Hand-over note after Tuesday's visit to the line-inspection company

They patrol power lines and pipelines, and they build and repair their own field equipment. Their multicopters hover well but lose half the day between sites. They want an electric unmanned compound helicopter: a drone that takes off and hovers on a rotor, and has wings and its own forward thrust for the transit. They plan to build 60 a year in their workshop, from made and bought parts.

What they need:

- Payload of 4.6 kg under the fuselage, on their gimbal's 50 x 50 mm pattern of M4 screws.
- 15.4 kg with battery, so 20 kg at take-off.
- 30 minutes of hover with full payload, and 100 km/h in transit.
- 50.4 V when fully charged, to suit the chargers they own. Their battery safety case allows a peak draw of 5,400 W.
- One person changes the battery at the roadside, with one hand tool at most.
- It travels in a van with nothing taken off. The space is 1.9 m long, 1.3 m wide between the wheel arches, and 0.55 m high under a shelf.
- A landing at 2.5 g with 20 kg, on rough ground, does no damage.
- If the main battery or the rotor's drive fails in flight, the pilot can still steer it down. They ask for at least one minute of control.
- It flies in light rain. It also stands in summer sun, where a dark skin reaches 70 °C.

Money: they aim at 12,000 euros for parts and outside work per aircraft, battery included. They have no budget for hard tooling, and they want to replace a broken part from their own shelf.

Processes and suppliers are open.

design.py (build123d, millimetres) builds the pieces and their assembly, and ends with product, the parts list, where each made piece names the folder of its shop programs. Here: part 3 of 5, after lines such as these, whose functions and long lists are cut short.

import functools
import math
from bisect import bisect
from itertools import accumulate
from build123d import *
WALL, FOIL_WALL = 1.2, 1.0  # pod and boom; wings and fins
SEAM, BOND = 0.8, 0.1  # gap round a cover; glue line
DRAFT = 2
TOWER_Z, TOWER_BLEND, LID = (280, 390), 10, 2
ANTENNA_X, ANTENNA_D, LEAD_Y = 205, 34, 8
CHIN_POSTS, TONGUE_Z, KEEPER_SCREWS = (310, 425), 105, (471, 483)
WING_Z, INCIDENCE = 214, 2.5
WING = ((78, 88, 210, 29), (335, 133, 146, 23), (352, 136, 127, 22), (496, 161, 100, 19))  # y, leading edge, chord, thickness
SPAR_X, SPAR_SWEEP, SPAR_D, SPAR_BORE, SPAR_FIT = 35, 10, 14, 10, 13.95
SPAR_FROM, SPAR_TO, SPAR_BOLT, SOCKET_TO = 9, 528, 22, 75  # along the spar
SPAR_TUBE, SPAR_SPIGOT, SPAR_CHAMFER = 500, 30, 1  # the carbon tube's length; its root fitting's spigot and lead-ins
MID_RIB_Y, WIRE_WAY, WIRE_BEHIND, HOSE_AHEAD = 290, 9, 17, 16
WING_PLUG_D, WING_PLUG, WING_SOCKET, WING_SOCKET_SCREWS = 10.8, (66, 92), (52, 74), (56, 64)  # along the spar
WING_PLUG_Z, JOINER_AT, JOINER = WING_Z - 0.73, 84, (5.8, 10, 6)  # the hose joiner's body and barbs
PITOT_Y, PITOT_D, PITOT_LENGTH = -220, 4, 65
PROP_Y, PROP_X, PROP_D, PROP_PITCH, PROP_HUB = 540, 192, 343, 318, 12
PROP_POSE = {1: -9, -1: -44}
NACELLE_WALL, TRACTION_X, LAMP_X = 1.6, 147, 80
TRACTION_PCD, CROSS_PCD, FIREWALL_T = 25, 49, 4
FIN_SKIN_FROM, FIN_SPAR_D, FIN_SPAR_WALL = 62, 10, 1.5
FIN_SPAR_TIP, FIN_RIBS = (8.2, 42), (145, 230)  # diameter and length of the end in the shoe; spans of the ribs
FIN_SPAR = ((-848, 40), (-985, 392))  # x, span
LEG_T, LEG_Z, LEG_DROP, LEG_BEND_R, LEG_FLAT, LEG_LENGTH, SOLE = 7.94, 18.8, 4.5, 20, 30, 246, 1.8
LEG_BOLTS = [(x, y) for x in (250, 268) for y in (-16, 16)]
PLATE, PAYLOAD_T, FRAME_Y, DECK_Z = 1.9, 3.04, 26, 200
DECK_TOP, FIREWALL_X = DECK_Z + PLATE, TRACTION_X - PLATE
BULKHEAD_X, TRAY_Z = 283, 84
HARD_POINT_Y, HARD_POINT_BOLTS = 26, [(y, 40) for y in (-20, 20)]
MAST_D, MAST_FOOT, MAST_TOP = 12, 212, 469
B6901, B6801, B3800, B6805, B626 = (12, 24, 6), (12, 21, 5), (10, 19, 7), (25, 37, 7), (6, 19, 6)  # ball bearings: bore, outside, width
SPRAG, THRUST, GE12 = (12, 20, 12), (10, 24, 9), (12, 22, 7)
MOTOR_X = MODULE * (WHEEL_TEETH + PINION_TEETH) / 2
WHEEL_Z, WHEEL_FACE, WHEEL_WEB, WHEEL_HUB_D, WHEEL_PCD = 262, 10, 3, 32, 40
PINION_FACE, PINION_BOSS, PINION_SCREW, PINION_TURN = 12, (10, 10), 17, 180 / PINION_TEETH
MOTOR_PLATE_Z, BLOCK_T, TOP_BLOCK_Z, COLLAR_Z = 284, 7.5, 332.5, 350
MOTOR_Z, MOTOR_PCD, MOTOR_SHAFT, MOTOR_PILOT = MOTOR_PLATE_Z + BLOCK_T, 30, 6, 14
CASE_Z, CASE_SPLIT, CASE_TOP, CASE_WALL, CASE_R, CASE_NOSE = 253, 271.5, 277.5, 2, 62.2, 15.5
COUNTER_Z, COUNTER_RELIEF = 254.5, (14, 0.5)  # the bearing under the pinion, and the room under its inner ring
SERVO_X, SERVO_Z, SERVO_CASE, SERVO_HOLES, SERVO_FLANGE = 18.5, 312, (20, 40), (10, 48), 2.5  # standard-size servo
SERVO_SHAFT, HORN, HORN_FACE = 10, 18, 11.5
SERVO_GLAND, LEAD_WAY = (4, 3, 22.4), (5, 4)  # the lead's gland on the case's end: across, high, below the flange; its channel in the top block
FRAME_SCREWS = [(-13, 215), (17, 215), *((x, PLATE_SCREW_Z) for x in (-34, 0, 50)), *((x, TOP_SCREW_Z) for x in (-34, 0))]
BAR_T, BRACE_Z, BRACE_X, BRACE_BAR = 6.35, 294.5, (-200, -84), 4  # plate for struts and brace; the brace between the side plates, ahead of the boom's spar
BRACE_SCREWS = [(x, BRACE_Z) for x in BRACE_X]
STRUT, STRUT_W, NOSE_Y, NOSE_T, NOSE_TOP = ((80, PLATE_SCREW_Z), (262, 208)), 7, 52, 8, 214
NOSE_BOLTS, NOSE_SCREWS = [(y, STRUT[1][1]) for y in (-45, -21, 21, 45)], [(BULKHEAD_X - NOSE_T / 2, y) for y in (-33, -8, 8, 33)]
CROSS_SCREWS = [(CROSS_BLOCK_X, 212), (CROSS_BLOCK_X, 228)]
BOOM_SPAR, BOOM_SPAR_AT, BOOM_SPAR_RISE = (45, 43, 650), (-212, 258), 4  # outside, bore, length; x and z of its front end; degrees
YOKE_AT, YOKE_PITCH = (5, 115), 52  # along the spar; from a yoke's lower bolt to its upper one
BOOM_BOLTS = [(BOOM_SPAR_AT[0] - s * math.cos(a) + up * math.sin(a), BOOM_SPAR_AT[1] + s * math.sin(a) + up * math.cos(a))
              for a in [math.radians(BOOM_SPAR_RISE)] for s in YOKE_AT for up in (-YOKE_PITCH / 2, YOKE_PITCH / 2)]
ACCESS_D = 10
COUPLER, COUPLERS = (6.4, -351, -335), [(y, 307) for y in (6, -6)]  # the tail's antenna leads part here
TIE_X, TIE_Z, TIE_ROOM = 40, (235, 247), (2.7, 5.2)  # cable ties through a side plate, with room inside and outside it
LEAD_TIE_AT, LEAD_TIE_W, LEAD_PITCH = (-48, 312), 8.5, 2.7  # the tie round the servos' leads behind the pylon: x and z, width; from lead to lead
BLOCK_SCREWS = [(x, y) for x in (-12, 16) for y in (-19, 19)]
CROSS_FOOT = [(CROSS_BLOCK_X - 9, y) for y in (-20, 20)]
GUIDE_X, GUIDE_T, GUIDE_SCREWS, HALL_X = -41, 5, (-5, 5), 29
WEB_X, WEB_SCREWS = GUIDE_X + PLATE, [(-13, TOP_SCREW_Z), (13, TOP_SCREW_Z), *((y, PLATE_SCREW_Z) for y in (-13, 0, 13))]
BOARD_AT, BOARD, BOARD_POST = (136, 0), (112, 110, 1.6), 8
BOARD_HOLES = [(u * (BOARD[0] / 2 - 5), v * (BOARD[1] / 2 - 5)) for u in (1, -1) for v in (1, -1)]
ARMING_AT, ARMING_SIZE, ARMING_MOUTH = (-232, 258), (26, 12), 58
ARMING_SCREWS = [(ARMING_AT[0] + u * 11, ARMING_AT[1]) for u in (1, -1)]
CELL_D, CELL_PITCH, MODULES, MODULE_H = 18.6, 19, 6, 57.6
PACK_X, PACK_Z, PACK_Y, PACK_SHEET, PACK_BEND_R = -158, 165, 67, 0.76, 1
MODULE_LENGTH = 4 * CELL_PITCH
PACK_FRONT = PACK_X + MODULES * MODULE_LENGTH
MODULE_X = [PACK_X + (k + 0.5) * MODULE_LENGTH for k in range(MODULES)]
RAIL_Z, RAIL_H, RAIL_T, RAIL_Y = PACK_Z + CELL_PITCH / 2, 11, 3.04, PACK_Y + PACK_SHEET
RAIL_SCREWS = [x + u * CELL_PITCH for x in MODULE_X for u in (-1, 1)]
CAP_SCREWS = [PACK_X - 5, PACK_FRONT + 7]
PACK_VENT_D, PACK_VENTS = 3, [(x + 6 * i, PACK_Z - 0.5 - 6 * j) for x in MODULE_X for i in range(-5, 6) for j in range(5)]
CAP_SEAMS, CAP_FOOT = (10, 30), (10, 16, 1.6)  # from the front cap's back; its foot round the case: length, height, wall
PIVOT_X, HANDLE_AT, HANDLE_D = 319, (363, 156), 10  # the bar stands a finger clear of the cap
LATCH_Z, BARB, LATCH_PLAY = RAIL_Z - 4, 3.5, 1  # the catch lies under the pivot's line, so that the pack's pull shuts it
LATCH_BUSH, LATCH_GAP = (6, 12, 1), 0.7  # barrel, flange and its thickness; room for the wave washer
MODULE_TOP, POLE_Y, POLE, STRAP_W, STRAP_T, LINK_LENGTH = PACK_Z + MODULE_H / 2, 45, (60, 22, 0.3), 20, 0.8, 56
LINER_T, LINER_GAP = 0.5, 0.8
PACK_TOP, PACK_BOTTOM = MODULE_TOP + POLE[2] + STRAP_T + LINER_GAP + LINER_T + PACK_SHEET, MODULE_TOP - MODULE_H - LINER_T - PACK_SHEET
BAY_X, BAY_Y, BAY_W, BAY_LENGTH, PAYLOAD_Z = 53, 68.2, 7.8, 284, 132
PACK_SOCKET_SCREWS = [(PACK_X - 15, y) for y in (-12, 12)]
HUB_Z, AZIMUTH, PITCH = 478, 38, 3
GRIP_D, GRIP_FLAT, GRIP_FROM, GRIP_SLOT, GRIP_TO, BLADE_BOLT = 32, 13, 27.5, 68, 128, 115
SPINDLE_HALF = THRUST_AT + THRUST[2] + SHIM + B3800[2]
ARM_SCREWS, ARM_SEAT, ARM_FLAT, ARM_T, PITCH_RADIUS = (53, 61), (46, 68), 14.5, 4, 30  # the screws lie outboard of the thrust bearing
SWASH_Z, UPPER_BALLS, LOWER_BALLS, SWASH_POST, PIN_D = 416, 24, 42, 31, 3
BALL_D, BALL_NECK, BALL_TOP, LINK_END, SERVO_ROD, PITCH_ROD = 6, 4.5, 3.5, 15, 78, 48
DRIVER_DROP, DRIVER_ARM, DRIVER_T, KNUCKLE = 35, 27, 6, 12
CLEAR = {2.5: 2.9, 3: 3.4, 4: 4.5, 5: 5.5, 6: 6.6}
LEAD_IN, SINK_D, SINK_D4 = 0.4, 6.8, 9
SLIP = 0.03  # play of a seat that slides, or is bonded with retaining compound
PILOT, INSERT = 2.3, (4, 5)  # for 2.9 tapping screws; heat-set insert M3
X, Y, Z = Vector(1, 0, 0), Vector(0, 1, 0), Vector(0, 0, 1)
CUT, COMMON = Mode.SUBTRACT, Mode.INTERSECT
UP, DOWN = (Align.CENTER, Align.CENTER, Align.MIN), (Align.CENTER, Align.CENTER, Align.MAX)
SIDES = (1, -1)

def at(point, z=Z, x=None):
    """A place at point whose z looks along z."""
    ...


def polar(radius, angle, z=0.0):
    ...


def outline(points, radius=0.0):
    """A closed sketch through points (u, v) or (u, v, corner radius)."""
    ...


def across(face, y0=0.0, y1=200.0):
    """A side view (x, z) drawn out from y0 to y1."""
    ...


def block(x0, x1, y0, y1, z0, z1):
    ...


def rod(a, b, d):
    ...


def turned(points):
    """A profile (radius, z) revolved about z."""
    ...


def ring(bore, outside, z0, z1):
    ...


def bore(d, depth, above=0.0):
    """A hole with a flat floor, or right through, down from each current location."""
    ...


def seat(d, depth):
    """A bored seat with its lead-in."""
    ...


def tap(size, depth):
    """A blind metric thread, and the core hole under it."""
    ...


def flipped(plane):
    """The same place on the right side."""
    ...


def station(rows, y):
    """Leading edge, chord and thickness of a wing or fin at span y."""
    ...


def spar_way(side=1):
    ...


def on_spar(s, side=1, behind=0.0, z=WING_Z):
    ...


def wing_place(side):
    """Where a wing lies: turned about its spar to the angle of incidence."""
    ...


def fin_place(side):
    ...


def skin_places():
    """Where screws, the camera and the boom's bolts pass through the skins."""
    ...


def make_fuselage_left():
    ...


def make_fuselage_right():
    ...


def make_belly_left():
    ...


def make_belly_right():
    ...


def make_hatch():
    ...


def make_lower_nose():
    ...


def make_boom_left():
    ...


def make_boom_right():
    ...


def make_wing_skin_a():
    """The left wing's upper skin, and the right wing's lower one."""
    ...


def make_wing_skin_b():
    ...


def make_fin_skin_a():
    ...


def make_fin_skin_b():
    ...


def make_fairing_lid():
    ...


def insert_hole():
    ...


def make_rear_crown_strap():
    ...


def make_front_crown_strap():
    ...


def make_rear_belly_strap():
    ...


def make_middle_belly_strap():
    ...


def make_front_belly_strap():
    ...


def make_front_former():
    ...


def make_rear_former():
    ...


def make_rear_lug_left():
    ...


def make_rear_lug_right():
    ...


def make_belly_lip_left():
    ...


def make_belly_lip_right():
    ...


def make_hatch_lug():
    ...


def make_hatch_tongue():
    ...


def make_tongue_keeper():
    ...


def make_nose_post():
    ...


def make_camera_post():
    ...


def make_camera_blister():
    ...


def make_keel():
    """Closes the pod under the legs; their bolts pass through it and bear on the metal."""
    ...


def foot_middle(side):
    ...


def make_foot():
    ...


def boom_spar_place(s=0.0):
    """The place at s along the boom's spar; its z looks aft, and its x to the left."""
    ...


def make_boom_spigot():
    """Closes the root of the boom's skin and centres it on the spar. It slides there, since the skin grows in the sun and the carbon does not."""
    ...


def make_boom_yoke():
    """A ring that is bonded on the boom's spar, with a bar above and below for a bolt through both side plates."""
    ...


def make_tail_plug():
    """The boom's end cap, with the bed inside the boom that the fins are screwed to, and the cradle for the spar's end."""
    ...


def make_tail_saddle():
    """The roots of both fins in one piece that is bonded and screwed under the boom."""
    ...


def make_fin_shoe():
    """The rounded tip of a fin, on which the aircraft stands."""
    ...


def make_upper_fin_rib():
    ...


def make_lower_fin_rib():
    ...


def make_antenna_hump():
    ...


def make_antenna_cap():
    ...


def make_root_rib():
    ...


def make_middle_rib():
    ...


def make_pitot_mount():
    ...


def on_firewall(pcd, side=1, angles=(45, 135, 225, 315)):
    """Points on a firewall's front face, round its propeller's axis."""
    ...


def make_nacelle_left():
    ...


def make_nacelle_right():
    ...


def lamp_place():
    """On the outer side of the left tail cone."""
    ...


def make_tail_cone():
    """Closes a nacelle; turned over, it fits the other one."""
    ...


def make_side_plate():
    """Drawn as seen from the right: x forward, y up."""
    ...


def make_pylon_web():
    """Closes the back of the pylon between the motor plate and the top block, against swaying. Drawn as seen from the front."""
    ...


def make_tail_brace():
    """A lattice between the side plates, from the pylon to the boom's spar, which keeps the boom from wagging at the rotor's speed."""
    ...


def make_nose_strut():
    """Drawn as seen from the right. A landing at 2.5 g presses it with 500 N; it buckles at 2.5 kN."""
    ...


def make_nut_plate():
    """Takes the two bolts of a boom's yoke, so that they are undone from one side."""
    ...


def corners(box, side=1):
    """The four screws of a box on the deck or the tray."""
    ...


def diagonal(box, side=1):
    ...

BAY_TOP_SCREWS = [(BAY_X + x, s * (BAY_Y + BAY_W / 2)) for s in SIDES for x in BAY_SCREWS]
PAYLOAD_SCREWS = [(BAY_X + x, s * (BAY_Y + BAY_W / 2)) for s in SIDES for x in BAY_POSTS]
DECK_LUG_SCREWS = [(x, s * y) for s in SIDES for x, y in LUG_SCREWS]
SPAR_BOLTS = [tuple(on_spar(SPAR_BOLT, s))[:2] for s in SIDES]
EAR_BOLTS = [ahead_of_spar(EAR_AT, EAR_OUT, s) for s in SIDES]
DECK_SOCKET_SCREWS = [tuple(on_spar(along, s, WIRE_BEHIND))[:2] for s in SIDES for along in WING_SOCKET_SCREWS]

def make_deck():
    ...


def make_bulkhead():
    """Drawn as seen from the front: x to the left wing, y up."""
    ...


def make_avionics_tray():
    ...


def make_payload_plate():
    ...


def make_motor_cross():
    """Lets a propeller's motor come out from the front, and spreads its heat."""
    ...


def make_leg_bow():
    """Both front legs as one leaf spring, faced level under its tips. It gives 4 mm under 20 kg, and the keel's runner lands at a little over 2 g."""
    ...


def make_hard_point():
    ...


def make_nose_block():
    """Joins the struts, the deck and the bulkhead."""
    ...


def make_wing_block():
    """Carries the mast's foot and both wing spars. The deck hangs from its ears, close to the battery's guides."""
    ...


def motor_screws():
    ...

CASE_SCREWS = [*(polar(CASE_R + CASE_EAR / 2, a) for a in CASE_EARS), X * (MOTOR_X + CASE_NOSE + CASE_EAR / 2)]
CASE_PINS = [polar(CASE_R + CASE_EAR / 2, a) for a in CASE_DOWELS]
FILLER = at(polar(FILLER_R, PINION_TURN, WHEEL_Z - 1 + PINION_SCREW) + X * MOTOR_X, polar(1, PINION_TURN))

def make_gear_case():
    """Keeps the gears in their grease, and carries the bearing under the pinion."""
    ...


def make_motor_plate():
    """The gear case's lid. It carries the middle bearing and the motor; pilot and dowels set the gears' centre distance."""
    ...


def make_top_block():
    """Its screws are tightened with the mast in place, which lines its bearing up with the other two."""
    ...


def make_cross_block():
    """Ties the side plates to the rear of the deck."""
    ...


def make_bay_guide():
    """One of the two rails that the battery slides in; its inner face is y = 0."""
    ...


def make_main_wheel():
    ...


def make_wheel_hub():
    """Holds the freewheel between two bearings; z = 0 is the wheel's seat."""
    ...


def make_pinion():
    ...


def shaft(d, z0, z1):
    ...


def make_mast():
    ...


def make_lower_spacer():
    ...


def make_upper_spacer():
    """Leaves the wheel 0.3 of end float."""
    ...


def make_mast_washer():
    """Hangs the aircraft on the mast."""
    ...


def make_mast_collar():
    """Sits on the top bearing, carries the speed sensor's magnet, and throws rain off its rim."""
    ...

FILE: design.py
# ================================================================ spars
def make_wing_spar():
    """A stock carbon tube, stiff enough that the wing with its motor rings above the rotor's speed; z runs along the spar."""
    with BuildPart() as spar:
        add(ring(SPAR_BORE, SPAR_FIT, SPAR_TO - SPAR_TUBE, SPAR_TO))
    return spar.part


def make_spar_root():
    """Takes the spar bolt, so that the carbon is not drilled. It is bonded into the wing spar on a vee block, and both go into their socket with barrier grease."""
    with BuildPart() as root:
        with BuildSketch(Plane.XY.offset(SPAR_FROM)):
            Circle(SPAR_FIT / 2)
        extrude(amount=SPAR_TO - SPAR_TUBE - SPAR_FROM)
        with BuildSketch(root.faces().sort_by(Axis.Z)[-1]):
            Circle(SPAR_BORE / 2 - BOND)
        extrude(amount=SPAR_SPIGOT)
        rims = root.edges().filter_by(GeomType.CIRCLE).sort_by(Axis.Z)
        chamfer([rims[0], rims[-1]], SPAR_CHAMFER)
        with Locations(at((10, 0, SPAR_BOLT), X)):
            bore(4.1, 20)
    return root.part


FIN_SPAR_LENGTH = math.floor(math.dist(*FIN_SPAR))


def make_fin_spar():
    with BuildPart() as spar:
        add(ring(FIN_SPAR_D - 2 * FIN_SPAR_WALL, FIN_SPAR_D, 0, FIN_SPAR_LENGTH))
        add(ring(FIN_SPAR_TIP[0], FIN_SPAR_D + 1, FIN_SPAR_LENGTH - FIN_SPAR_TIP[1], FIN_SPAR_LENGTH), mode=CUT)
    return spar.part


# ================================================================ battery
def make_pack_cover():
    with BuildPart() as pack_cover:
        with BuildSketch(Plane.YZ.offset(PACK_X)):
            for y, top, r, mode in ((RAIL_Y, PACK_TOP, PACK_BEND_R + PACK_SHEET, Mode.ADD), (PACK_Y, PACK_TOP - PACK_SHEET, PACK_BEND_R, CUT)):
                add(outline([(-y, PACK_BOTTOM), (y, PACK_BOTTOM), (y, top, r), (-y, top, r)]), mode=mode)
        extrude(amount=PACK_FRONT - PACK_X, dir=X)
        with BuildSketch(Plane.XZ):
            with Locations(*PACK_VENTS):
                Circle(PACK_VENT_D / 2)
            with Locations(*[(x, RAIL_Z) for x in RAIL_SCREWS]):
                Circle(CLEAR[3] / 2)
        extrude(amount=80, both=True, mode=CUT)
    return pack_cover.part


def make_pack_floor():
    with BuildPart() as floor:
        with BuildSketch():
            RectangleRounded(PACK_FRONT - PACK_X - 0.4, 2 * PACK_Y - 0.4, 2)
            with GridLocations(MODULE_LENGTH, 0, MODULES, 1):
                RectangleRounded(MODULE_LENGTH - 20, 2 * PACK_Y - 24, 6, mode=CUT)  # the liner closes these
        extrude(amount=PACK_SHEET)
    return floor.part


def make_pack_liner():
    """Insulates the floor, or the cover's top, from the cells and their links."""
    with BuildPart() as sheet:
        with BuildSketch():
            RectangleRounded(PACK_FRONT - PACK_X - 0.4, 2 * (PACK_Y - PACK_BEND_R) - 0.4, 2)
        extrude(amount=LINER_T)
    return sheet.part


def make_pack_rail():
    """Drawn flat: x forward; the countersinks are on top."""
    rear, front = CAP_SCREWS[0] - 5, PIVOT_X + RAIL_H / 2
    with BuildPart() as rail:
        with BuildSketch():
            with Locations(((rear + front) / 2, 0)):
                SlotOverall(front - rear, RAIL_H)
            with Locations(*[(x, 0) for x in MODULE_X]):
                SlotOverall(24, 4, mode=CUT)
            with Locations((PIVOT_X, 0)):
                Circle(CLEAR[4] / 2, mode=CUT)
        extrude(amount=RAIL_T)
        with Locations(*[(x, 0, RAIL_T) for x in (*RAIL_SCREWS, *CAP_SCREWS)]):
            CounterSinkHole(CLEAR[3] / 2, SINK_D / 2, counter_sink_angle=90)
    return rail.part


def cap_section(x, top, bottom, radius, inset=0.0):
    with BuildSketch(Plane.YZ.offset(x)) as section:
        with Locations((0, (top + bottom) / 2)):
            RectangleRounded(2 * (RAIL_Y - inset), top - bottom - 2 * inset, radius - inset)
    return section.sketch

def make_pack_front_cap():
    """Holds the management board, and the display in the pod on top."""
    front, top, bottom, (toe, high, wall) = 338, 204, 130, CAP_FOOT
    with BuildPart() as cap:
        extrude(cap_section(PACK_FRONT, top, bottom, 9), front - PACK_FRONT)
        fillet(cap.faces().sort_by(Axis.X)[-1].edges(), 3)
        for x in CAP_SEAMS:
            extrude(cap_section(PACK_FRONT + x, top, bottom, 9, -1) - cap_section(PACK_FRONT + x, top, bottom, 9, 0.5), SEAM, dir=X, mode=CUT)
        extrude(cap_section(front, top, bottom, 9, 4), 0.6, dir=-X, mode=CUT)  # the face plate lies in a rim
        extrude(cap_section(PACK_FRONT - toe, bottom + high, bottom + 1, 4, -wall), toe + CAP_SEAMS[0] - 2, dir=X)
        add(block(PACK_FRONT - toe, PACK_FRONT, -RAIL_Y - 0.3, RAIL_Y + 0.3, PACK_BOTTOM - 0.3, top), mode=CUT)
        for z, length, width in ((top, 34, 108), (228, 28, 98)):
            with BuildSketch(Plane((318, 0, z))):
                RectangleRounded(length, width, 2)
        loft()
        add(block(PACK_FRONT - 1, front - 3, -57, 57, 133, top - 3), mode=CUT)
        add(block(307, 329, -46, 46, 190, 225), mode=CUT)
        add(block(309, 327, -32, 32, 226.5, 230), mode=CUT)
        add(block(314, 322, -10, 10, 220, 230), mode=CUT)
        with Locations(*[at((x, s * RAIL_Y, RAIL_Z), s * Y) for x in CAP_SCREWS[1:] for s in SIDES]):
            insert_hole()
        with Locations(*[at((PIVOT_X, s * RAIL_Y, RAIL_Z), s * Y) for s in SIDES]):
            bore(5, 9)
    return cap.part


def make_pack_rear_cap():
    with BuildPart() as cap:
        extrude(cap_section(PACK_X - 10, PACK_TOP, PACK_BOTTOM, 2), 10)
        add(block(PACK_X - 8, PACK_X + 1, -57, 57, PACK_BOTTOM + 2, PACK_TOP - 2), mode=CUT)
        add(block(PACK_X - 1.5, PACK_X + 1, -56, 26, MODULE_TOP - 5, PACK_TOP - PACK_SHEET), mode=CUT)  # the straps turn down here
        add(block(PACK_X - 12, PACK_X, -16.1, 16.1, 175.9, 188.1), mode=CUT)
        with Locations(*[at((CAP_SCREWS[0], s * RAIL_Y, RAIL_Z), s * Y) for s in SIDES]):
            insert_hole()
    return cap.part


def latch_arm(side):
    """A side of the handle, drawn flat about its pivot. The barb on its tail catches behind the bulkhead."""
    hx, hz, catch, top = HANDLE_AT[0] - PIVOT_X, HANDLE_AT[1] - RAIL_Z, BULKHEAD_X - LATCH_PLAY - PIVOT_X, LATCH_Z - RAIL_Z
    with BuildPart() as arm:
        with BuildSketch():
            add(outline([(catch - 11, top - 6, 1), (-3, top - 6, 3), (8, hz - 6, 4), (hx + 6, hz - 6, 5.9), (hx + 6, hz + 6, 5.9), (15, hz + 6, 2), (5, 6.5, 4),
                         (-6, 6.5, 4), (-14, top, 2), (catch, top), (catch, top + BARB), (catch - 2, top + BARB), (catch - 11, top - 2.5, 1)]))
            Circle(LATCH_BUSH[0] / 2 + 0.1, mode=CUT)
        extrude(amount=RAIL_T)
        with Locations(at((hx, hz, RAIL_T * (side < 0)), -side * Z)):
            CounterSinkHole(CLEAR[4] / 2, SINK_D4 / 2, counter_sink_angle=90)
    return arm.part


def make_latch_arm_left():
    return latch_arm(1)


def make_latch_arm_right():
    return latch_arm(-1)


LATCH_BUSH_LENGTH = RAIL_T + LATCH_GAP + LATCH_BUSH[2]


def make_latch_bush():
    """Its screw draws it hard against the rail, so that the turning arm can't undo the screw. z = 0 is the flange's outer face."""
    (barrel, flange, thick), r = LATCH_BUSH, 2.1
    with BuildPart() as bush:
        add(turned([(r, 0), (flange / 2, 0), (flange / 2, thick), (barrel / 2, thick), (barrel / 2, LATCH_BUSH_LENGTH), (r, LATCH_BUSH_LENGTH)]))
    return bush.part


def make_handle_bar():
    half = RAIL_Y + RAIL_T
    with BuildPart() as bar:
        add(shaft(HANDLE_D, -half, half))
        with Locations(*[at((0, 0, s * half), s * Z) for s in SIDES]):
            tap(4, 9)
    return bar.part


def make_main_board():
    """It is lacquered against the damp that comes in round the mast; the coat is left out"""
    with BuildPart() as board:
        with BuildSketch():
            Rectangle(*BOARD[:2])
            with Locations(*BOARD_HOLES):
                Circle(1.6, mode=CUT)
        extrude(amount=BOARD[2])
    return board.part


# ================================================================ bought parts
def socket(across_flats, top, depth):
    with BuildSketch(Plane.XY.offset(top)) as hexagon:
        RegularPolygon(across_flats / 2, 6, major_radius=False)
    return Solid.extrude(hexagon.sketch.face(), -Z * depth)


def make_screw(standard, d, length):
    r = d / 2
    head, high, key = {"ISO4762": {2.5: (4.5, 2.5, 2), 3: (5.5, 3, 2.5), 4: (7, 4, 3), 6: (10, 6, 5)},
                       "ISO7380": {3: (5.7, 1.65, 2), 4: (7.6, 2.2, 2.5), 6: (10.5, 3.3, 4)}, "ISO10642": {3: (6.72, 0, 2), 4: (8.96, 0, 2.5)},
                       "TAPPING": {2.9: (5.5, 2.4, 2)}, "ISO4026": {3: (3, 0, 1.5), 4: (4, 0, 2)}}[standard][d]
    crown = {"ISO4762": [(r, 0), (head / 2, 0), (head / 2, 0.9 * high), (0.45 * head, high)],
             "ISO10642": [(r, r - head / 2), (head / 2, 0)], "ISO4026": [(r, 0)]}.get(standard, [(r, 0), (head / 2, 0), (head / 2, 0.15 * high), (0.4 * head, 0.65 * high), (0.24 * head, high)])
    tip = [(0.1 * d, -length), (r, 0.8 * d - length)] if standard == "TAPPING" else [(0.76 * r, -length), (r, 0.24 * r - length)]
    with BuildPart() as screw:
        add(turned([(0, -length), *tip, *crown, (0, high)]))
        add(socket(key, high, 0.55 * high or 1.2), mode=CUT)
    return screw.part


def make_lock_nut(d):
    flats, body, high = {4: (7, 3.2, 5), 6: (10, 5.2, 7), 8: (13, 6.8, 9.2)}[d]
    with BuildPart() as nut:
        add(socket(flats, body, body))
        with Locations((0, 0, body)):
            Cone(0.47 * flats, 0.4 * flats, high - body, align=UP)
        Cylinder(d / 2, 3 * high, mode=CUT)
    return nut.part


def inner_ring(size):
    return ring(size[0], size[0] + 0.32 * (size[1] - size[0]), 0, size[2])


def outer_ring(size):
    return ring(size[0] + 0.32 * (size[1] - size[0]) + 0.5, size[1], 0, size[2])


def make_thrust_race(outer):
    """The grip's race with the larger bore, or the spindle's race with the ball cage."""
    d, outside, high = THRUST
    with BuildPart() as race:
        add(ring(d, outside, high - 2.7, high) if outer else ring(d + 1, outside, 0, 2.7))
        if outer:
            add(ring(d + 0.6, outside - 0.6, 2.7, high - 2.6))
    return race.part


def make_swash_ball():
    with BuildPart() as ball:
        Sphere(9)
        Box(20, 20, 10, mode=COMMON)
        Cylinder(MAST_D / 2 + 0.02, 20, mode=CUT)
    return ball.part


def make_swash_ball_seat():
    with BuildPart() as seat:
        Cylinder(GE12[1] / 2, GE12[2])
        Sphere(9.03, mode=CUT)
    return seat.part


def make_link_ball():
    with BuildPart() as ball:
        Sphere(BALL_D / 2)
        add(rod(-Z * BALL_NECK, Z * BALL_TOP, 3.6))
        Cylinder(1.3, 20, mode=CUT)
    return ball.part


def make_link_end():
    """The eye lies about z, the shank along x."""
    with BuildPart() as end:
        Cylinder(4.6, 3.2)
        add(turned([(0, 3.6), (1.5, 3.6), (2.75, 7.5), (2.75, LINK_END), (0, LINK_END)]).rotate(Axis.Y, 90))
        Sphere(BALL_D / 2 + 0.03, mode=CUT)
        with Locations(at(X * LINK_END, X)):
            bore(3, 8.5)
    return end.part


def make_servo():
    """z = 0 is the underside of the flange; the shaft stands at +y."""
    with BuildPart() as servo:
        with BuildSketch(Plane.XY.offset(-27)):
            RectangleRounded(*SERVO_CASE, 1.5)
        extrude(amount=35)
        with BuildSketch():
            RectangleRounded(SERVO_CASE[0] - 1, 54.4, 1.5)
            with GridLocations(*SERVO_HOLES, 2, 2):
                Circle(1.7, mode=CUT)
        extrude(amount=SERVO_FLANGE)
        with Locations((0, SERVO_SHAFT, 8)):
            Cylinder(7, 2, align=UP)
            bore(6.06, 10, 2)
        add(rod((0, 0, -SERVO_GLAND[2]), (0, SERVO_CASE[1] / 2 + SERVO_GLAND[1], -SERVO_GLAND[2]), SERVO_GLAND[0]))
    return servo.part


def make_servo_horn():
    with BuildPart() as horn:
        add(rod(-Z * 2, Z * HORN_FACE, 6))
        with BuildSketch(Plane.XY.offset(HORN_FACE)):
            Circle(5.5)
            with Locations((HORN, 0)):
                Circle(3.5)
            Polygon((0, -5.5), (HORN, -3.5), (HORN, 3.5), (0, 5.5), align=None)
            with Locations((HORN, 0)):
                Circle(1.25, mode=CUT)
        extrude(amount=4)
    return horn.part


def stator(base_d, base, core_d, core, shaft_d, pcd, screw):
    with BuildPart() as part:
        add(turned([(shaft_d / 2 + 0.03, 0), (base_d / 2 - 2, 0), (base_d / 2, 2), (base_d / 2, base), (9, base), (9, base + 2), (shaft_d / 2 + 0.03, base + 2)]))
        add(ring(shaft_d + 0.06, core_d - 16, base + 2, base + 2 + core))
        with Locations((0, 0, base + 2)):
            with PolarLocations(core_d / 2 - 4.8, 12):
                Box(9, core_d / 7, core, align=UP)
        with Locations(*[at(polar(pcd / 2, 45 + 90 * k), -Z) for k in range(4)]):
            bore(screw, base)
    return part.part


def bell(d, z0, z1):
    with BuildPart() as part:
        add(turned([(0, z1), (d / 2 - 1.5, z1), (d / 2, z1 - 1.5), (d / 2, z0), (d / 2 - 3, z0), (d / 2 - 3, z1 - 3), (0, z1 - 3)]))
        with BuildSketch(Plane.XY.offset(z1)):
            Circle(0.42 * d)
            Circle(0.25 * d, mode=CUT)
            with PolarLocations(0.22 * d, 5, 36):  # forked spokes
                for s in SIDES:
                    Rectangle(0.25 * d, 1.5, rotation=14 * s, align=(Align.MIN, Align.CENTER), mode=CUT)
        extrude(amount=-3, mode=CUT)
    return part.part


def make_main_stator():
    with BuildPart() as part:
        add(stator(50, 7, 45, 48, MOTOR_SHAFT, MOTOR_PCD, 4))
        add(ring(MOTOR_SHAFT + 0.06, MOTOR_PILOT - SLIP, -2, 0))
    return part.part


def make_main_motor_rotor():
    """Its long shaft ends in the gear case's bearing; the fan on its bell draws air through the windings and blows it at the fairing's vents."""
    flat = WHEEL_Z - 1 + PINION_SCREW - MOTOR_Z
    with BuildPart() as rotor:
        add(bell(52, 8, 63))
        add(rod(Z * (COUNTER_Z - MOTOR_Z), Z * 61, MOTOR_SHAFT - 0.02))
        add(block(2.5, 4, -3, 3, flat - 2.5, flat + 2.5), mode=CUT)
        with Locations((0, 0, 63)):
            with PolarLocations(16, 5, 36):
                Box(16, 1.2, 4.5, align=UP)
        with Locations((0, 0, 67.5)):
            Cylinder(25, 1, align=UP)
    return rotor.part


def make_traction_stator():
    return stator(40, 5, 35, 22, 5, TRACTION_PCD, 3)


def make_traction_rotor():
    seat = PROP_X - TRACTION_X
    with BuildPart() as rotor:
        add(bell(42, 6, 35))
        add(turned([(0, 1), (2.5, 1), (2.5, 34), (10, 34), (10, seat), (4, seat), (4, seat + 24), (0, seat + 24)]))
    return rotor.part


def make_propeller(hand):
    """About z, on z = 0; hand 1 turns counter-clockwise seen from the front."""
    def section(r, chord, thick):
        twist = min(math.degrees(math.atan(PROP_PITCH / (2 * math.pi * r))), 42)
        ellipse = Wire.make_ellipse(chord / 2, thick / 2, Plane.XZ)
        return ellipse.moved(Pos(0, r, PROP_HUB / 2) * Rot(0, twist, 0))
    rows = ((8, 13, 7), (24, 16, 5.5), (50, 26, 4), (80, 31, 3.2), (115, 27, 2.5), (150, 18, 1.8), (PROP_D / 2, 8, 1.2))
    blade = Solid.make_loft([section(*row) for row in rows])
    with BuildPart() as propeller:
        Cylinder(12.5, PROP_HUB, align=UP)
        add([blade, blade.rotate(Axis.Z, 180)])
        Cylinder(4.05, 40, mode=CUT)
    return propeller.part if hand > 0 else mirror(propeller.part, Plane.YZ)


def make_box(size, holes, fins=0):
    """A controller or recorder, screwed on from below."""
    with BuildPart() as box:
        with BuildSketch():
            RectangleRounded(*size[:2], 3)
        extrude(amount=size[2])
        if fins:
            with Locations((0, 0, size[2])):
                with GridLocations(0, (size[1] - 6) / fins, 1, fins):
                    Box(size[0], 2.5, 3, align=DOWN, mode=CUT)
        with Locations(*[at((x, y, 0), -Z) for x, y in holes]):
            bore(3, 6)
    return box.part


def box_holes(box, count):
    return (corners if count == 4 else diagonal)(((0, 0), box[1]))


def make_cell_module():
    """24 cells, two in series across the pack, in a closed plastic holder with brass inserts; the collectors inside it are not drawn."""
    half = MODULE_LENGTH / 2 - 0.05
    with BuildPart() as module:
        with BuildSketch(Plane.XZ):
            with GridLocations(CELL_PITCH, CELL_PITCH, 4, 3):
                Circle(CELL_D / 2)
        extrude(amount=PACK_Y - 1, both=True)
        for y0, y1 in ((-PACK_Y, 6 - PACK_Y), (-1, 1), (PACK_Y - 6, PACK_Y)):
            add(block(-half, half, y0, y1, -MODULE_H / 2, MODULE_H / 2))
        with Locations(*[(0, 0, s * (MODULE_H / 2 - 0.2)) for s in SIDES]):
            Box(2 * half, 2 * PACK_Y, 0.4)
        with Locations(*[at((u * CELL_PITCH, s * PACK_Y, RAIL_Z - PACK_Z), s * Y) for u in SIDES for s in SIDES]):
            bore(3, 5.5)
    return module.part


def make_pack_plug():
    """The live half: its contacts lie deep in its nose."""
    with BuildPart() as plug:
        add(block(PACK_X - 21, PACK_X - 2, -16, 16, 176, 188))
        chamfer(plug.faces().sort_by(Axis.X)[0].edges(), 1.2)
        add(block(PACK_X - 8, PACK_X - 6, -19, 19, 173, 191))
        add([rod((PACK_X - 9, y, 182), (PACK_X - 22, y, 182), 6) for y in (-7, 7)], mode=CUT)
    return plug.part


def make_pack_socket():
    with BuildPart() as pack_socket:
        add(block(PACK_X - 30, PACK_X - 10, -19, 19, 173, DECK_Z))
        add(block(PACK_X - 21.5, PACK_X, -16.3, 16.3, 175.7, 188.3), mode=CUT)
        add([rod((PACK_X - 11, y, 182), (PACK_X - 23, y, 182), 6) for y in (-7, 7)])
        with Locations(*[(x, y, DECK_Z) for x, y in PACK_SOCKET_SCREWS]):
            bore(3, 7)
    return pack_socket.part


def make_return_strap():
    """Runs over the modules from the pack manager to the plug, and turns down at both ends."""
    thick = POLE[2] + STRAP_T
    rear, front, top = PACK_X - thick, PACK_FRONT + thick, MODULE_TOP + thick
    side = [(rear, 178), (PACK_X, 178), (PACK_X, MODULE_TOP), (PACK_FRONT, MODULE_TOP), (PACK_FRONT, 160), (front, 160), (front, top), (rear, top)]
    with BuildPart() as strap:
        add(across(outline(side), 3, 3 + STRAP_W))
    return strap.part


def end_strap(x, out, low):
    """From the right pole of the module at the pack's end x, down over that end to low, and in toward the middle."""
    pole, y0 = MODULE_TOP + POLE[2], -POLE_Y - STRAP_W / 2
    inner, outer = x - out * LINK_LENGTH / 2, x + out * STRAP_T
    with BuildPart() as strap:
        add(across(outline([(inner, pole), (x, pole), (x, low), (outer, low), (outer, pole + STRAP_T), (inner, pole + STRAP_T)]), y0, y0 + STRAP_W))
        add(block(*sorted((x, outer)), y0, -3, low, low + STRAP_W))
    return strap.part


def make_wing_socket():
    """z runs along the spar, x up from the plug's axis."""
    floor = DECK_TOP - WING_PLUG_Z
    with BuildPart() as wing_socket:
        add(block(floor, 7.5, -6.4, 6.4, *WING_SOCKET))
        with Locations((0, 0, WING_SOCKET[1])):
            seat(WING_PLUG_D + 0.2, WING_SOCKET[1] - WING_PLUG[0] + 0.5)
        with Locations(*[at((floor, 0, s), -X) for s in WING_SOCKET_SCREWS]):
            bore(3, 5)
    return wing_socket.part


def make_hose_joiner():
    d, body, barb = JOINER
    with BuildPart() as joiner:
        add(ring(1, d, -body / 2, body / 2))
        add(ring(1, 2, -body / 2 - barb, body / 2 + barb))
    return joiner.part


def make_cable_tie():
    """As it lies round the left side plate's strut and the cables on both its faces; x is across the band."""
    y0, y1, (z0, z1) = FRAME_Y - TIE_ROOM[0], FRAME_Y + PLATE + TIE_ROOM[1], TIE_Z
    with BuildPart() as tie:
        with BuildSketch(Plane.YZ):
            with Locations(((y0 + y1) / 2, (z0 + z1) / 2)):
                RectangleRounded(y1 - y0 + 1.8, z1 - z0 + 1.8, 2.9)
                RectangleRounded(y1 - y0, z1 - z0, 2, mode=CUT)
        extrude(amount=1.25, both=True)
        add(block(-2.2, 2.2, y1 - 4.5, y1 - 0.5, z0 - 3.8, z0 - 0.4))
    return tie.part


def make_lead_tie():
    """As it holds the upright leads on the left side plate's inner face; z is across the band."""
    y0, y1 = FRAME_Y - TIE_ROOM[0], FRAME_Y + PLATE
    with BuildPart() as tie:
        with BuildSketch():
            with Locations((0, (y0 + y1) / 2)):
                RectangleRounded(LEAD_TIE_W + 1.8, y1 - y0 + 1.8, 1.9)
                RectangleRounded(LEAD_TIE_W, y1 - y0, 1, mode=CUT)
        extrude(amount=1.25, both=True)
        add(block(-2, 2, y0 - 3.8, y0 - 0.4, -2.2, 2.2))
    return tie.part


def make_hall_sensor():
    with BuildPart() as sensor:
        add(block(-5, 5, -10.5, 10.5, 0, 2.5))
        add(block(-5, 3, -3.5, 3.5, 0, 12))
        add(block(14.5 - HALL_X, 3, -3.5, 3.5, 11, 17.5))
        with Locations(*[(0, y, 2.5) for y in (-7, 7)]):
            bore(CLEAR[3], 3)
    return sensor.part


def make_arming_socket():
    """Stands on the left side plate; z runs out toward the skin."""
    (wide, high), mouth = ARMING_SIZE, ARMING_MOUTH - FRAME_Y - PLATE
    with BuildPart() as arming_socket:
        Box(wide + 4, high + 4, mouth, align=UP)
        with Locations(*[(u * 6, 0, mouth) for u in SIDES]):
            seat(8, 14)
        with Locations(*[at((x - ARMING_AT[0], 0, 0), -Z) for x, _ in ARMING_SCREWS]):
            bore(3, 6)
    return arming_socket.part


def make_arming_plug():
    """A bridge on two sprung contacts, with a grip that stands out of the skin."""
    with BuildPart() as plug:
        with BuildSketch():
            RectangleRounded(*ARMING_SIZE, 3)
        extrude(amount=12)
        add(block(-10, 10, -2, 2, 12, 21))
        add(block(-10, 10, -3.5, 3.5, 21, 23))
        add([rod((u * 6, 0, 0), (u * 6, 0, -13), 8) for u in SIDES])
    return plug.part


def make_blanking_plug():
    with BuildPart() as plug:
        r = ACCESS_D / 2
        add(turned([(0, 0.9), (r, 0.7), (r + 1.5, 0.3), (r + 1.5, 0), (r, 0), (r, -WALL - 0.5), (r + 0.5, -WALL - 0.5), (r - 0.5, -4), (0, -4)]))
    return plug.part


def make_satellite_antenna():
    """A flat puck on its adhesive foam pad, which takes the shelf's ridge."""
    drop = ANTENNA_D / 2 * math.tan(math.radians(DRAFT))
    with BuildPart() as antenna:
        add(turned([(0, -drop), (ANTENNA_D / 2, -drop), (ANTENNA_D / 2, 1.5), (ANTENNA_D / 2 - 3, 3.5), (0, 3.5)]))
        add(Solid.extrude(Plane.YZ.offset(-20) * outline([(0, BOND), (2 * ANTENNA_D, BOND - 4 * drop), (-2 * ANTENNA_D, BOND - 4 * drop)]), X * 40), mode=CUT)
    return antenna.part


def make_camera():
    with BuildPart() as camera:
        add(turned([(0, -20), (7, -20), (7, -0.5), (6, 0), (4.5, 0), (4.5, -0.6), (0, 0.4)]))
    return camera.part


def make_lamp():
    """A flush lamp with a long, low lens."""
    with BuildPart() as lamp:
        add(rod(-Z * 5, Z * 0.4, 8.1))
        loft([Face(Wire.make_ellipse(a, b, Plane((0, 0, z), x_dir=Y))) for z, a, b in ((0.3, 15, 5), (1.8, 13, 4.2), (2.8, 8, 2.4))])
    return lamp.part


def make_board_post():
    with BuildPart() as post:
        add(socket(5.5, BOARD_POST, BOARD_POST))
        Cylinder(1.5, 30, mode=CUT)
    return post.part


# ================================================================ where the copies lie
def link(a, a_axis, b, b_axis):
    """Places of the two eyes of a ball link between the balls a and b; each ball's screw lies along its axis."""
    eye = lambda p, axis, way: at(p, axis - way * axis.dot(way), way)
    way = (b - a).normalized()
    return [eye(a, a_axis, way), eye(b, b_axis, -way)]


def midway(a, b, length):
    """The place of a threaded rod between two balls."""
    way = (b - a).normalized()
    return at((a + b) / 2 + way * length / 2, way)


def point(place, *p):
    return (place * Pos(*p)).position


def way(place, *d):
    return point(place, *d) - place.position


if __name__ == "__main__":
    HEADS = [Pos(0, 0, HUB_Z) * Rot(0, 0, AZIMUTH + turn) for turn in (0, 180)]
    GRIPS = [head * Rot(-PITCH, 0, 0) for head in HEADS]
    SWASH = Pos(0, 0, SWASH_Z)
    QUARTERS = [(u, v) for u in SIDES for v in SIDES]  # front left, front right, rear left, rear right
    SERVOS = [at((u * SERVO_X, v * (FRAME_Y + PLATE), SERVO_Z), v * Y, -v * X) for u, v in QUARTERS]
    HORNS = [at(point(servo, 0, SERVO_SHAFT, 0), v * Y, u * X) for servo, (u, v) in zip(SERVOS, QUARTERS)]
    DRIVERS = [head * Pos(0, 0, -DRIVER_DROP) for head in HEADS]
    ELBOWS = [point(arm, -DRIVER_ARM, 0, 0) for arm in DRIVERS]
    # Balls: middle, and the way its screw's head looks
    HORN_BALLS = [(point(horn, HORN, 0, HORN_FACE - BALL_NECK), way(horn, 0, 0, -1)) for horn in HORNS]
    ROD_BALLS = [(Vector(u, v, 0).normalized() * LOWER_BALLS + Z * SWASH_Z, Vector(u, v, 0).normalized()) for u, v in QUARTERS]
    RING_BALLS = [(point(head, 0, -UPPER_BALLS, SWASH_Z - HUB_Z), way(head, 0, -1, 0)) for head in HEADS]
    ARM_BALLS = [(point(grip, 0, -PITCH_RADIUS, 0), way(grip, 0, -1, 0)) for grip in GRIPS]
    DRIVER_BALLS = [(point(head, -UPPER_BALLS, 0, SWASH_Z - HUB_Z), way(head, -1, 0, 0)) for head in HEADS]
    BALLS = HORN_BALLS + ROD_BALLS + RING_BALLS + ARM_BALLS + DRIVER_BALLS
    SERVO_LINKS = [link(*a, *b) for a, b in zip(HORN_BALLS, ROD_BALLS)]
    PITCH_LINKS = [link(*a, *b) for a, b in zip(RING_BALLS, ARM_BALLS)]
    EYES = [pair[k] for links in (SERVO_LINKS, PITCH_LINKS) for k in (0, 1) for pair in links] + [link(*ball, elbow, Z)[0] for ball, elbow in zip(DRIVER_BALLS, ELBOWS)]
    KNUCKLES = [at(elbow, way(head, 0, 1, 0), ball[0] - elbow) for elbow, head, ball in zip(ELBOWS, HEADS, DRIVER_BALLS)]
    along = lambda grip, x: grip * at(X * x, X)
    GRIP_BEARINGS = [along(grip, x) for grip in GRIPS for x in (GRIP_FROM, SPINDLE_HALF - B3800[2])]
    MAST_BEARINGS = [Pos(0, 0, z) for z in (MAST_FOOT, MOTOR_PLATE_Z, COLLAR_Z - B6901[2])]
    WHEEL_BEARINGS = [Pos(0, 0, z) for z in (WHEEL_Z - B6801[2], WHEEL_Z + SPRAG[2])]
    SWASH_BEARING = SWASH * Pos(0, 0, -GE12[2] / 2 - 1 - B6805[2])
    COUNTER_BEARING = Pos(MOTOR_X, 0, COUNTER_Z)
    PINION = Pos(MOTOR_X, 0, WHEEL_Z - 1) * Rot(0, 0, PINION_TURN)
    MOTORS = [at((TRACTION_X, s * PROP_Y, WING_Z), X, Y) for s in SIDES]
    PROPS = [Pos(PROP_X, s * PROP_Y, WING_Z) * Rot(PROP_POSE[s] + 90, 0, 0) * at((0, 0, 0), X, Y) for s in SIDES]
    OVER = Rot(180, 0, 0)  # turns a left part into a right one
    WINGS = [wing_place(1), wing_place(-1) * OVER]
    WING_SPARS = [at(on_spar(0, s), spar_way(s), Z) for s in SIDES]
    WING_PLUGS = [at(on_spar(0, s, WIRE_BEHIND, WING_PLUG_Z), spar_way(s), Z) for s in SIDES]
    JOINER_PLACE = wing_place(-1) * at(on_spar(JOINER_AT, -1, -HOSE_AHEAD, 0), spar_way(-1))
    CONES = [Pos(), Pos(0, 0, 2 * WING_Z) * OVER]
    FIN_SPARS = [fin_place(s) * at((*FIN_SPAR[0], 0), Vector(*FIN_SPAR[1]) - Vector(*FIN_SPAR[0])) for s in SIDES]
    YOKES, ALONG_SPAR = [boom_spar_place(s) for s in YOKE_AT], way(boom_spar_place(), 0, 0, -1)
    LATCH_Y = RAIL_Y + 2 * RAIL_T
    ARMING = at((ARMING_AT[0], FRAME_Y + PLATE, ARMING_AT[1]), Y, X)
    BLADES = [grip * Pos(BLADE_BOLT, 0, 0) for grip in GRIPS]
    LINK_SIDES = [(-1) ** k for k in range(MODULES - 1)]  # every second module is turned round, so the links lie left and right in turn
    SKIN = skin_places()
    BELLY, TAIL = ([place for p in SKIN[name] for place in (p, flipped(p))] for name in ("belly", "tail"))
    POSTS = [Vector(x, 0, TRAY_Z) for x in CHIN_POSTS]
    CAP_HOLES = [(x, s) for x in CAP_SCREWS for s in SIDES]
    INSERTS = [*(at((x, y, DECK_TOP), -Z) for x, y in DECK_LUG_SCREWS), *(Location(p.offset(-WALL - BOND - 0.3)) for p in (*BELLY, *TAIL, SKIN["hatch"])),
               *(Pos(p) for p in POSTS), *(at((x, s * RAIL_Y, RAIL_Z), s * Y) for x, s in CAP_HOLES), *(at(p, X) for s in SIDES for p in on_firewall(CROSS_PCD, s))]
    flat_side = lambda y: Location(Plane.XZ.offset(-y))  # a plate that is drawn as seen from the right, with its left face at y
    under_deck = lambda holes: [at((x, y, DECK_Z), -Z) for x, y in holes]
    on_plates = lambda holes, over=0: [at((x, s * (FRAME_Y + PLATE + over), z), s * Y) for s in SIDES for x, z in holes]

    cap = functools.cache(lambda d, length: make_screw("ISO4762", d, length))
    button = functools.cache(lambda d, length: make_screw("ISO7380", d, length))
    tapping, sunk, insert = make_screw("TAPPING", 2.9, 9.5), make_screw("ISO10642", 3, 8), ring(3, INSERT[0], -INSERT[1], 0)
    skin_a, skin_b, fin_a, fin_b = make_wing_skin_a(), make_wing_skin_b(), make_fin_skin_a(), make_fin_skin_b()
    copies = lambda piece, places: [place * piece for place in places]

    assembly = Compound(children=[
        # skin
        Pos() * make_fuselage_left(),  # Fuselage left-1
        Pos() * make_fuselage_right(),  # Fuselage right-1
        Pos(0, 0, TOWER_Z[1] + BOND) * make_fairing_lid(),  # Fairing lid-1
        Pos() * make_belly_left(),  # Belly left-1
        Pos() * make_belly_right(),  # Belly right-1
        Pos() * make_hatch(),  # Nose hatch-1
        Pos() * make_lower_nose(),  # Lower nose-1
        Pos() * make_keel(),  # Keel-1
        Pos() * make_rear_lug_left(),  # Rear lug left-1
        Pos() * make_rear_lug_right(),  # Rear lug right-1
        Pos() * make_belly_lip_left(),  # Belly lip left-1
        Pos() * make_belly_lip_right(),  # Belly lip right-1
        Pos() * make_hatch_lug(),  # Hatch lug-1
        Pos() * make_rear_crown_strap(),  # Rear crown strap-1
        Pos() * make_front_crown_strap(),  # Front crown strap-1
        Pos() * make_rear_belly_strap(),  # Rear belly strap-1
        Pos() * make_middle_belly_strap(),  # Middle belly strap-1
        Pos() * make_front_belly_strap(),  # Front belly strap-1
        *copies(make_blanking_plug(), [Location(p) for p in SKIN["access"]]),  # Blanking plug
        Pos() * make_hatch_tongue(),  # Hatch tongue-1
        Pos(0, 0, TRAY_Z + PLATE) * make_tongue_keeper(),  # Tongue keeper-1
        Pos() * make_nose_post(),  # Nose post-1
        Pos() * make_camera_post(),  # Camera post-1
        Pos() * make_camera_blister(),  # Camera blister-1
        Location(Plane.YZ.offset(BULKHEAD_X)) * make_bulkhead(),  # Bulkhead-1
        Pos(0, 0, TRAY_Z) * make_avionics_tray(),  # Avionics tray-1
        *copies(insert, INSERTS),  # Insert
        *copies(button(3, 6), [Location(p) for p in BELLY]),  # Belly screw
        Location(SKIN["hatch"]) * cap(3, 6),  # Hatch screw-1
        *copies(cap(3, 6), [Pos(p + Z * PLATE) for p in POSTS]),  # Lower nose screw
        *copies(tapping, [at((x, 0, TRAY_Z), -Z) for x in KEEPER_SCREWS]),  # Keeper screw
        # legs
        Pos() * make_leg_bow(),  # Leg bow-1
        *copies(make_foot(), [Pos(foot_middle(s)) * Rot(0, 0, 90 - 90 * s) for s in SIDES]),  # Foot
        Pos() * make_hard_point(),  # Hard point-1
        *copies(button(4, 16), [at((x, y, LEG_Z), -Z) for x, y in LEG_BOLTS]),  # Leg bolt
        *copies(cap(4, 10), [at((BULKHEAD_X + PLATE, y, z), X) for y, z in HARD_POINT_BOLTS]),  # Hard point bolt
        # boom and tail
        Pos() * make_boom_left(),  # Boom left-1
        Pos() * make_boom_right(),  # Boom right-1
        Pos() * make_boom_spigot(),  # Boom spigot-1
        Pos() * make_front_former(),  # Front former-1
        Pos() * make_rear_former(),  # Rear former-1
        *copies(shaft(*COUPLER), [at((0, y, z), X) for y, z in COUPLERS]),  # Antenna coupler
        Pos() * make_tail_plug(),  # Tail plug-1
        Pos() * make_antenna_hump(),  # Antenna hump-1
        Pos() * make_antenna_cap(),  # Antenna cap-1
        Pos() * make_tail_saddle(),  # Tail saddle-1
        *copies(fin_a, [fin_place(s) for s in SIDES]),  # Fin skin A
        *copies(fin_b, [fin_place(s) for s in SIDES]),  # Fin skin B
        *copies(make_fin_spar(), FIN_SPARS),  # Fin spar
        *copies(make_upper_fin_rib(), [fin_place(s) for s in SIDES]),  # Upper fin rib
        *copies(make_lower_fin_rib(), [fin_place(s) for s in SIDES]),  # Lower fin rib
        *copies(make_fin_shoe(), [fin_place(s) for s in SIDES]),  # Fin shoe
        *copies(cap(3, 10), [Location(p.offset(3.5)) for p in TAIL]),  # Tail screw

        boom_spar_place() * ring(BOOM_SPAR[1], BOOM_SPAR[0], 0, BOOM_SPAR[2]),  # Boom spar-1
        *copies(make_boom_yoke(), YOKES),  # Boom yoke
        *copies(cap(4, 65), on_plates(BOOM_BOLTS)[:4]),  # Boom bolt
        *copies(make_nut_plate(), [yoke * at((-FRAME_Y - PLATE, 0, 0), -X, Y) for yoke in YOKES]),  # Nut plate
        # wings and propellers
        *copies(skin_a, WINGS),  # Wing skin A
        *copies(skin_b, [wing * OVER for wing in WINGS]),  # Wing skin B
        *copies(make_root_rib(), WINGS),  # Root rib
        *copies(make_middle_rib(), WINGS),  # Middle rib
        *copies(make_wing_spar(), WING_SPARS),  # Wing spar
        *copies(make_spar_root(), WING_SPARS),  # Spar root
        *copies(button(4, 25), under_deck(SPAR_BOLTS)),  # Spar bolt
        *copies(shaft(WING_PLUG_D, *WING_PLUG), WING_PLUGS),  # Wing plug
        *copies(make_wing_socket(), WING_PLUGS),  # Wing socket
        *copies(button(3, 6), under_deck(DECK_SOCKET_SCREWS)),  # Wing socket screw
        JOINER_PLACE * make_hose_joiner(),  # Hose joiner-1
        Pos() * make_nacelle_left(),  # Nacelle left-1
        Pos() * make_nacelle_right(),  # Nacelle right-1
        *copies(make_tail_cone(), CONES),  # Tail cone
        CONES[0] * Location(lamp_place()) * make_lamp(),  # Red lamp-1
        CONES[1] * Location(lamp_place()) * make_lamp(),  # Green lamp-1
        wing_place(-1) * make_pitot_mount(),  # Pitot mount-1
        wing_place(-1) * at((station(WING, -PITOT_Y)[1] + 3, PITOT_Y, 0), X) * ring(1.5, PITOT_D, 0, PITOT_LENGTH),  # Pitot tube-1
        *copies(make_traction_stator(), MOTORS),  # Traction stator
        *copies(make_traction_rotor(), MOTORS),  # Traction rotor
        *copies(make_motor_cross(), [motor * Pos(0, 0, -PLATE) for motor in MOTORS]),  # Motor cross
        *copies(button(3, 6), [at(p, -X) for s in SIDES for p in on_firewall(TRACTION_PCD, s)]),  # Traction screw
        *copies(cap(3, 6), [at(p + X * PLATE, X) for s in SIDES for p in on_firewall(CROSS_PCD, s)]),  # Firewall screw
        PROPS[0] * make_propeller(1),  # Propeller left-1
        PROPS[1] * make_propeller(-1),  # Propeller right-1
        *copies(ring(8.4, 22, 0, 1.6), [prop * Pos(0, 0, PROP_HUB) for prop in PROPS]),  # Propeller washer
        *copies(make_lock_nut(8), [prop * Pos(0, 0, PROP_HUB + 1.6) for prop in PROPS]),  # Propeller nut
        # central frame
        *copies(make_side_plate(), [flat_side(FRAME_Y + PLATE), flat_side(-FRAME_Y)]),  # Side plate
        Pos(0, 0, DECK_Z) * make_deck(),  # Deck-1
        Pos() * make_wing_block(),  # Wing block-1
        Pos() * make_motor_plate(),  # Motor plate-1
        Pos() * make_top_block(),  # Top block-1
        Pos() * make_cross_block(),  # Cross block-1
        Location(Plane.YZ.offset(GUIDE_X)) * make_pylon_web(),  # Pylon web-1
        *copies(cap(3, 8), [at((GUIDE_X, y, z), -X) for y, z in WEB_SCREWS]),  # Web screw
        Pos(0, 0, BRACE_Z - BAR_T / 2) * make_tail_brace(),  # Tail brace-1
        *copies(cap(3, 8), on_plates(BRACE_SCREWS)),  # Brace screw
        *copies(make_nose_strut(), [flat_side(FRAME_Y + PLATE + BAR_T), flat_side(-FRAME_Y - PLATE)]),  # Nose strut
        *copies(cap(4, 16), on_plates(STRUT, BAR_T)),  # Strut bolt
        Pos() * make_nose_block(),  # Nose block-1
        *copies(button(3, 10), under_deck(NOSE_SCREWS)),  # Nose block screw
        *copies(cap(4, 10), [at((BULKHEAD_X + PLATE, y, z), X) for y, z in NOSE_BOLTS]),  # Bulkhead bolt
        *copies(make_bay_guide(), [Pos(BAY_X, s * BAY_Y, 0) * Rot(0, 0, 90 - 90 * s) for s in SIDES]),  # Bay guide
        Pos(0, 0, PAYLOAD_Z - PAYLOAD_T) * make_payload_plate(),  # Payload plate-1
        *copies(cap(3, 8), on_plates(FRAME_SCREWS)),  # Frame screw
        *copies(tapping, on_plates(CROSS_SCREWS) + under_deck(CROSS_FOOT)),  # Cross block screw
        *copies(button(3, 8), under_deck(BLOCK_SCREWS)),  # Deck screw
        *copies(button(4, 8), under_deck(EAR_BOLTS)),  # Ear bolt
        *copies(button(3, 6), under_deck(DECK_LUG_SCREWS)),  # Lug screw
        *copies(cap(3, 12), [Pos(x, y, DECK_TOP) for x, y in BAY_TOP_SCREWS]),  # Bay screw
        *copies(cap(3, 12), [at((x, y, PAYLOAD_Z - PAYLOAD_T), -Z) for x, y in PAYLOAD_SCREWS]),  # Payload screw
        # main drive
        Pos(0, 0, MAST_FOOT) * Rot(0, 0, AZIMUTH) * make_mast(),  # Mast-1
        *copies(inner_ring(B6901), MAST_BEARINGS),  # Mast bearing inner
        *copies(outer_ring(B6901), MAST_BEARINGS),  # Mast bearing outer
        at((0, 0, MAST_FOOT), -Z) * make_mast_washer(),  # Mast washer-1
        at((0, 0, MAST_FOOT - 2.5), -Z) * cap(6, 12),  # Mast screw-1
        Pos(0, 0, MAST_FOOT + B6901[2]) * make_lower_spacer(),  # Lower spacer-1
        Pos(0, 0, WHEEL_Z + SPRAG[2] + B6801[2]) * make_upper_spacer(),  # Upper spacer-1
        Pos(0, 0, COLLAR_Z) * make_mast_collar(),  # Mast collar-1
        at((-MAST_D / 2 - 6, 0, COLLAR_Z + 4.8), -X) * make_screw("ISO4026", 4, 6),  # Collar screw-1
        at((10.8, 0, COLLAR_Z + 4.8), X) * rod((0, 0, 0), Z * 2, 4),  # Magnet-1
        Pos(0, 0, WHEEL_Z) * make_wheel_hub(),  # Wheel hub-1
        Pos(0, 0, WHEEL_Z) * make_main_wheel(),  # Main wheel-1
        *copies(cap(3, 8), [Pos(polar(WHEEL_PCD / 2, 60 * k, WHEEL_Z + WHEEL_WEB)) for k in range(6)]),  # Wheel screw
        *copies(inner_ring(B6801), WHEEL_BEARINGS),  # Wheel bearing inner
        *copies(outer_ring(B6801), WHEEL_BEARINGS),  # Wheel bearing outer
        Pos(0, 0, WHEEL_Z) * ring(SPRAG[0], 14.8, 0, SPRAG[2]),  # Freewheel sprags-1
        Pos(0, 0, WHEEL_Z) * ring(14.86, SPRAG[1], 0, SPRAG[2]),  # Freewheel cup-1
        Pos(MOTOR_X, 0, MOTOR_Z) * make_main_stator(),  # Main stator-1
        PINION * Pos(0, 0, MOTOR_Z - WHEEL_Z + 1) * make_main_motor_rotor(),  # Main motor rotor-1
        *copies(button(4, 12), [at(p + Z * MOTOR_PLATE_Z, -Z) for p in motor_screws()]),  # Motor screw
        PINION * make_pinion(),  # Pinion-1
        PINION * at((5.5, 0, PINION_SCREW), X) * make_screw("ISO4026", 3, 3),  # Pinion screw-1
        Pos() * make_gear_case(),  # Gear case-1
        FILLER * button(4, 6),  # Filler screw-1
        COUNTER_BEARING * inner_ring(B626),  # Pinion bearing inner-1
        COUNTER_BEARING * outer_ring(B626),  # Pinion bearing outer-1
        *copies(cap(3, 25), [at(p + Z * CASE_Z, -Z) for p in CASE_SCREWS]),  # Case screw
        *copies(shaft(3, 0, 10), [Pos(p + Z * (CASE_SPLIT - 4.5)) for p in CASE_PINS]),  # Case dowel
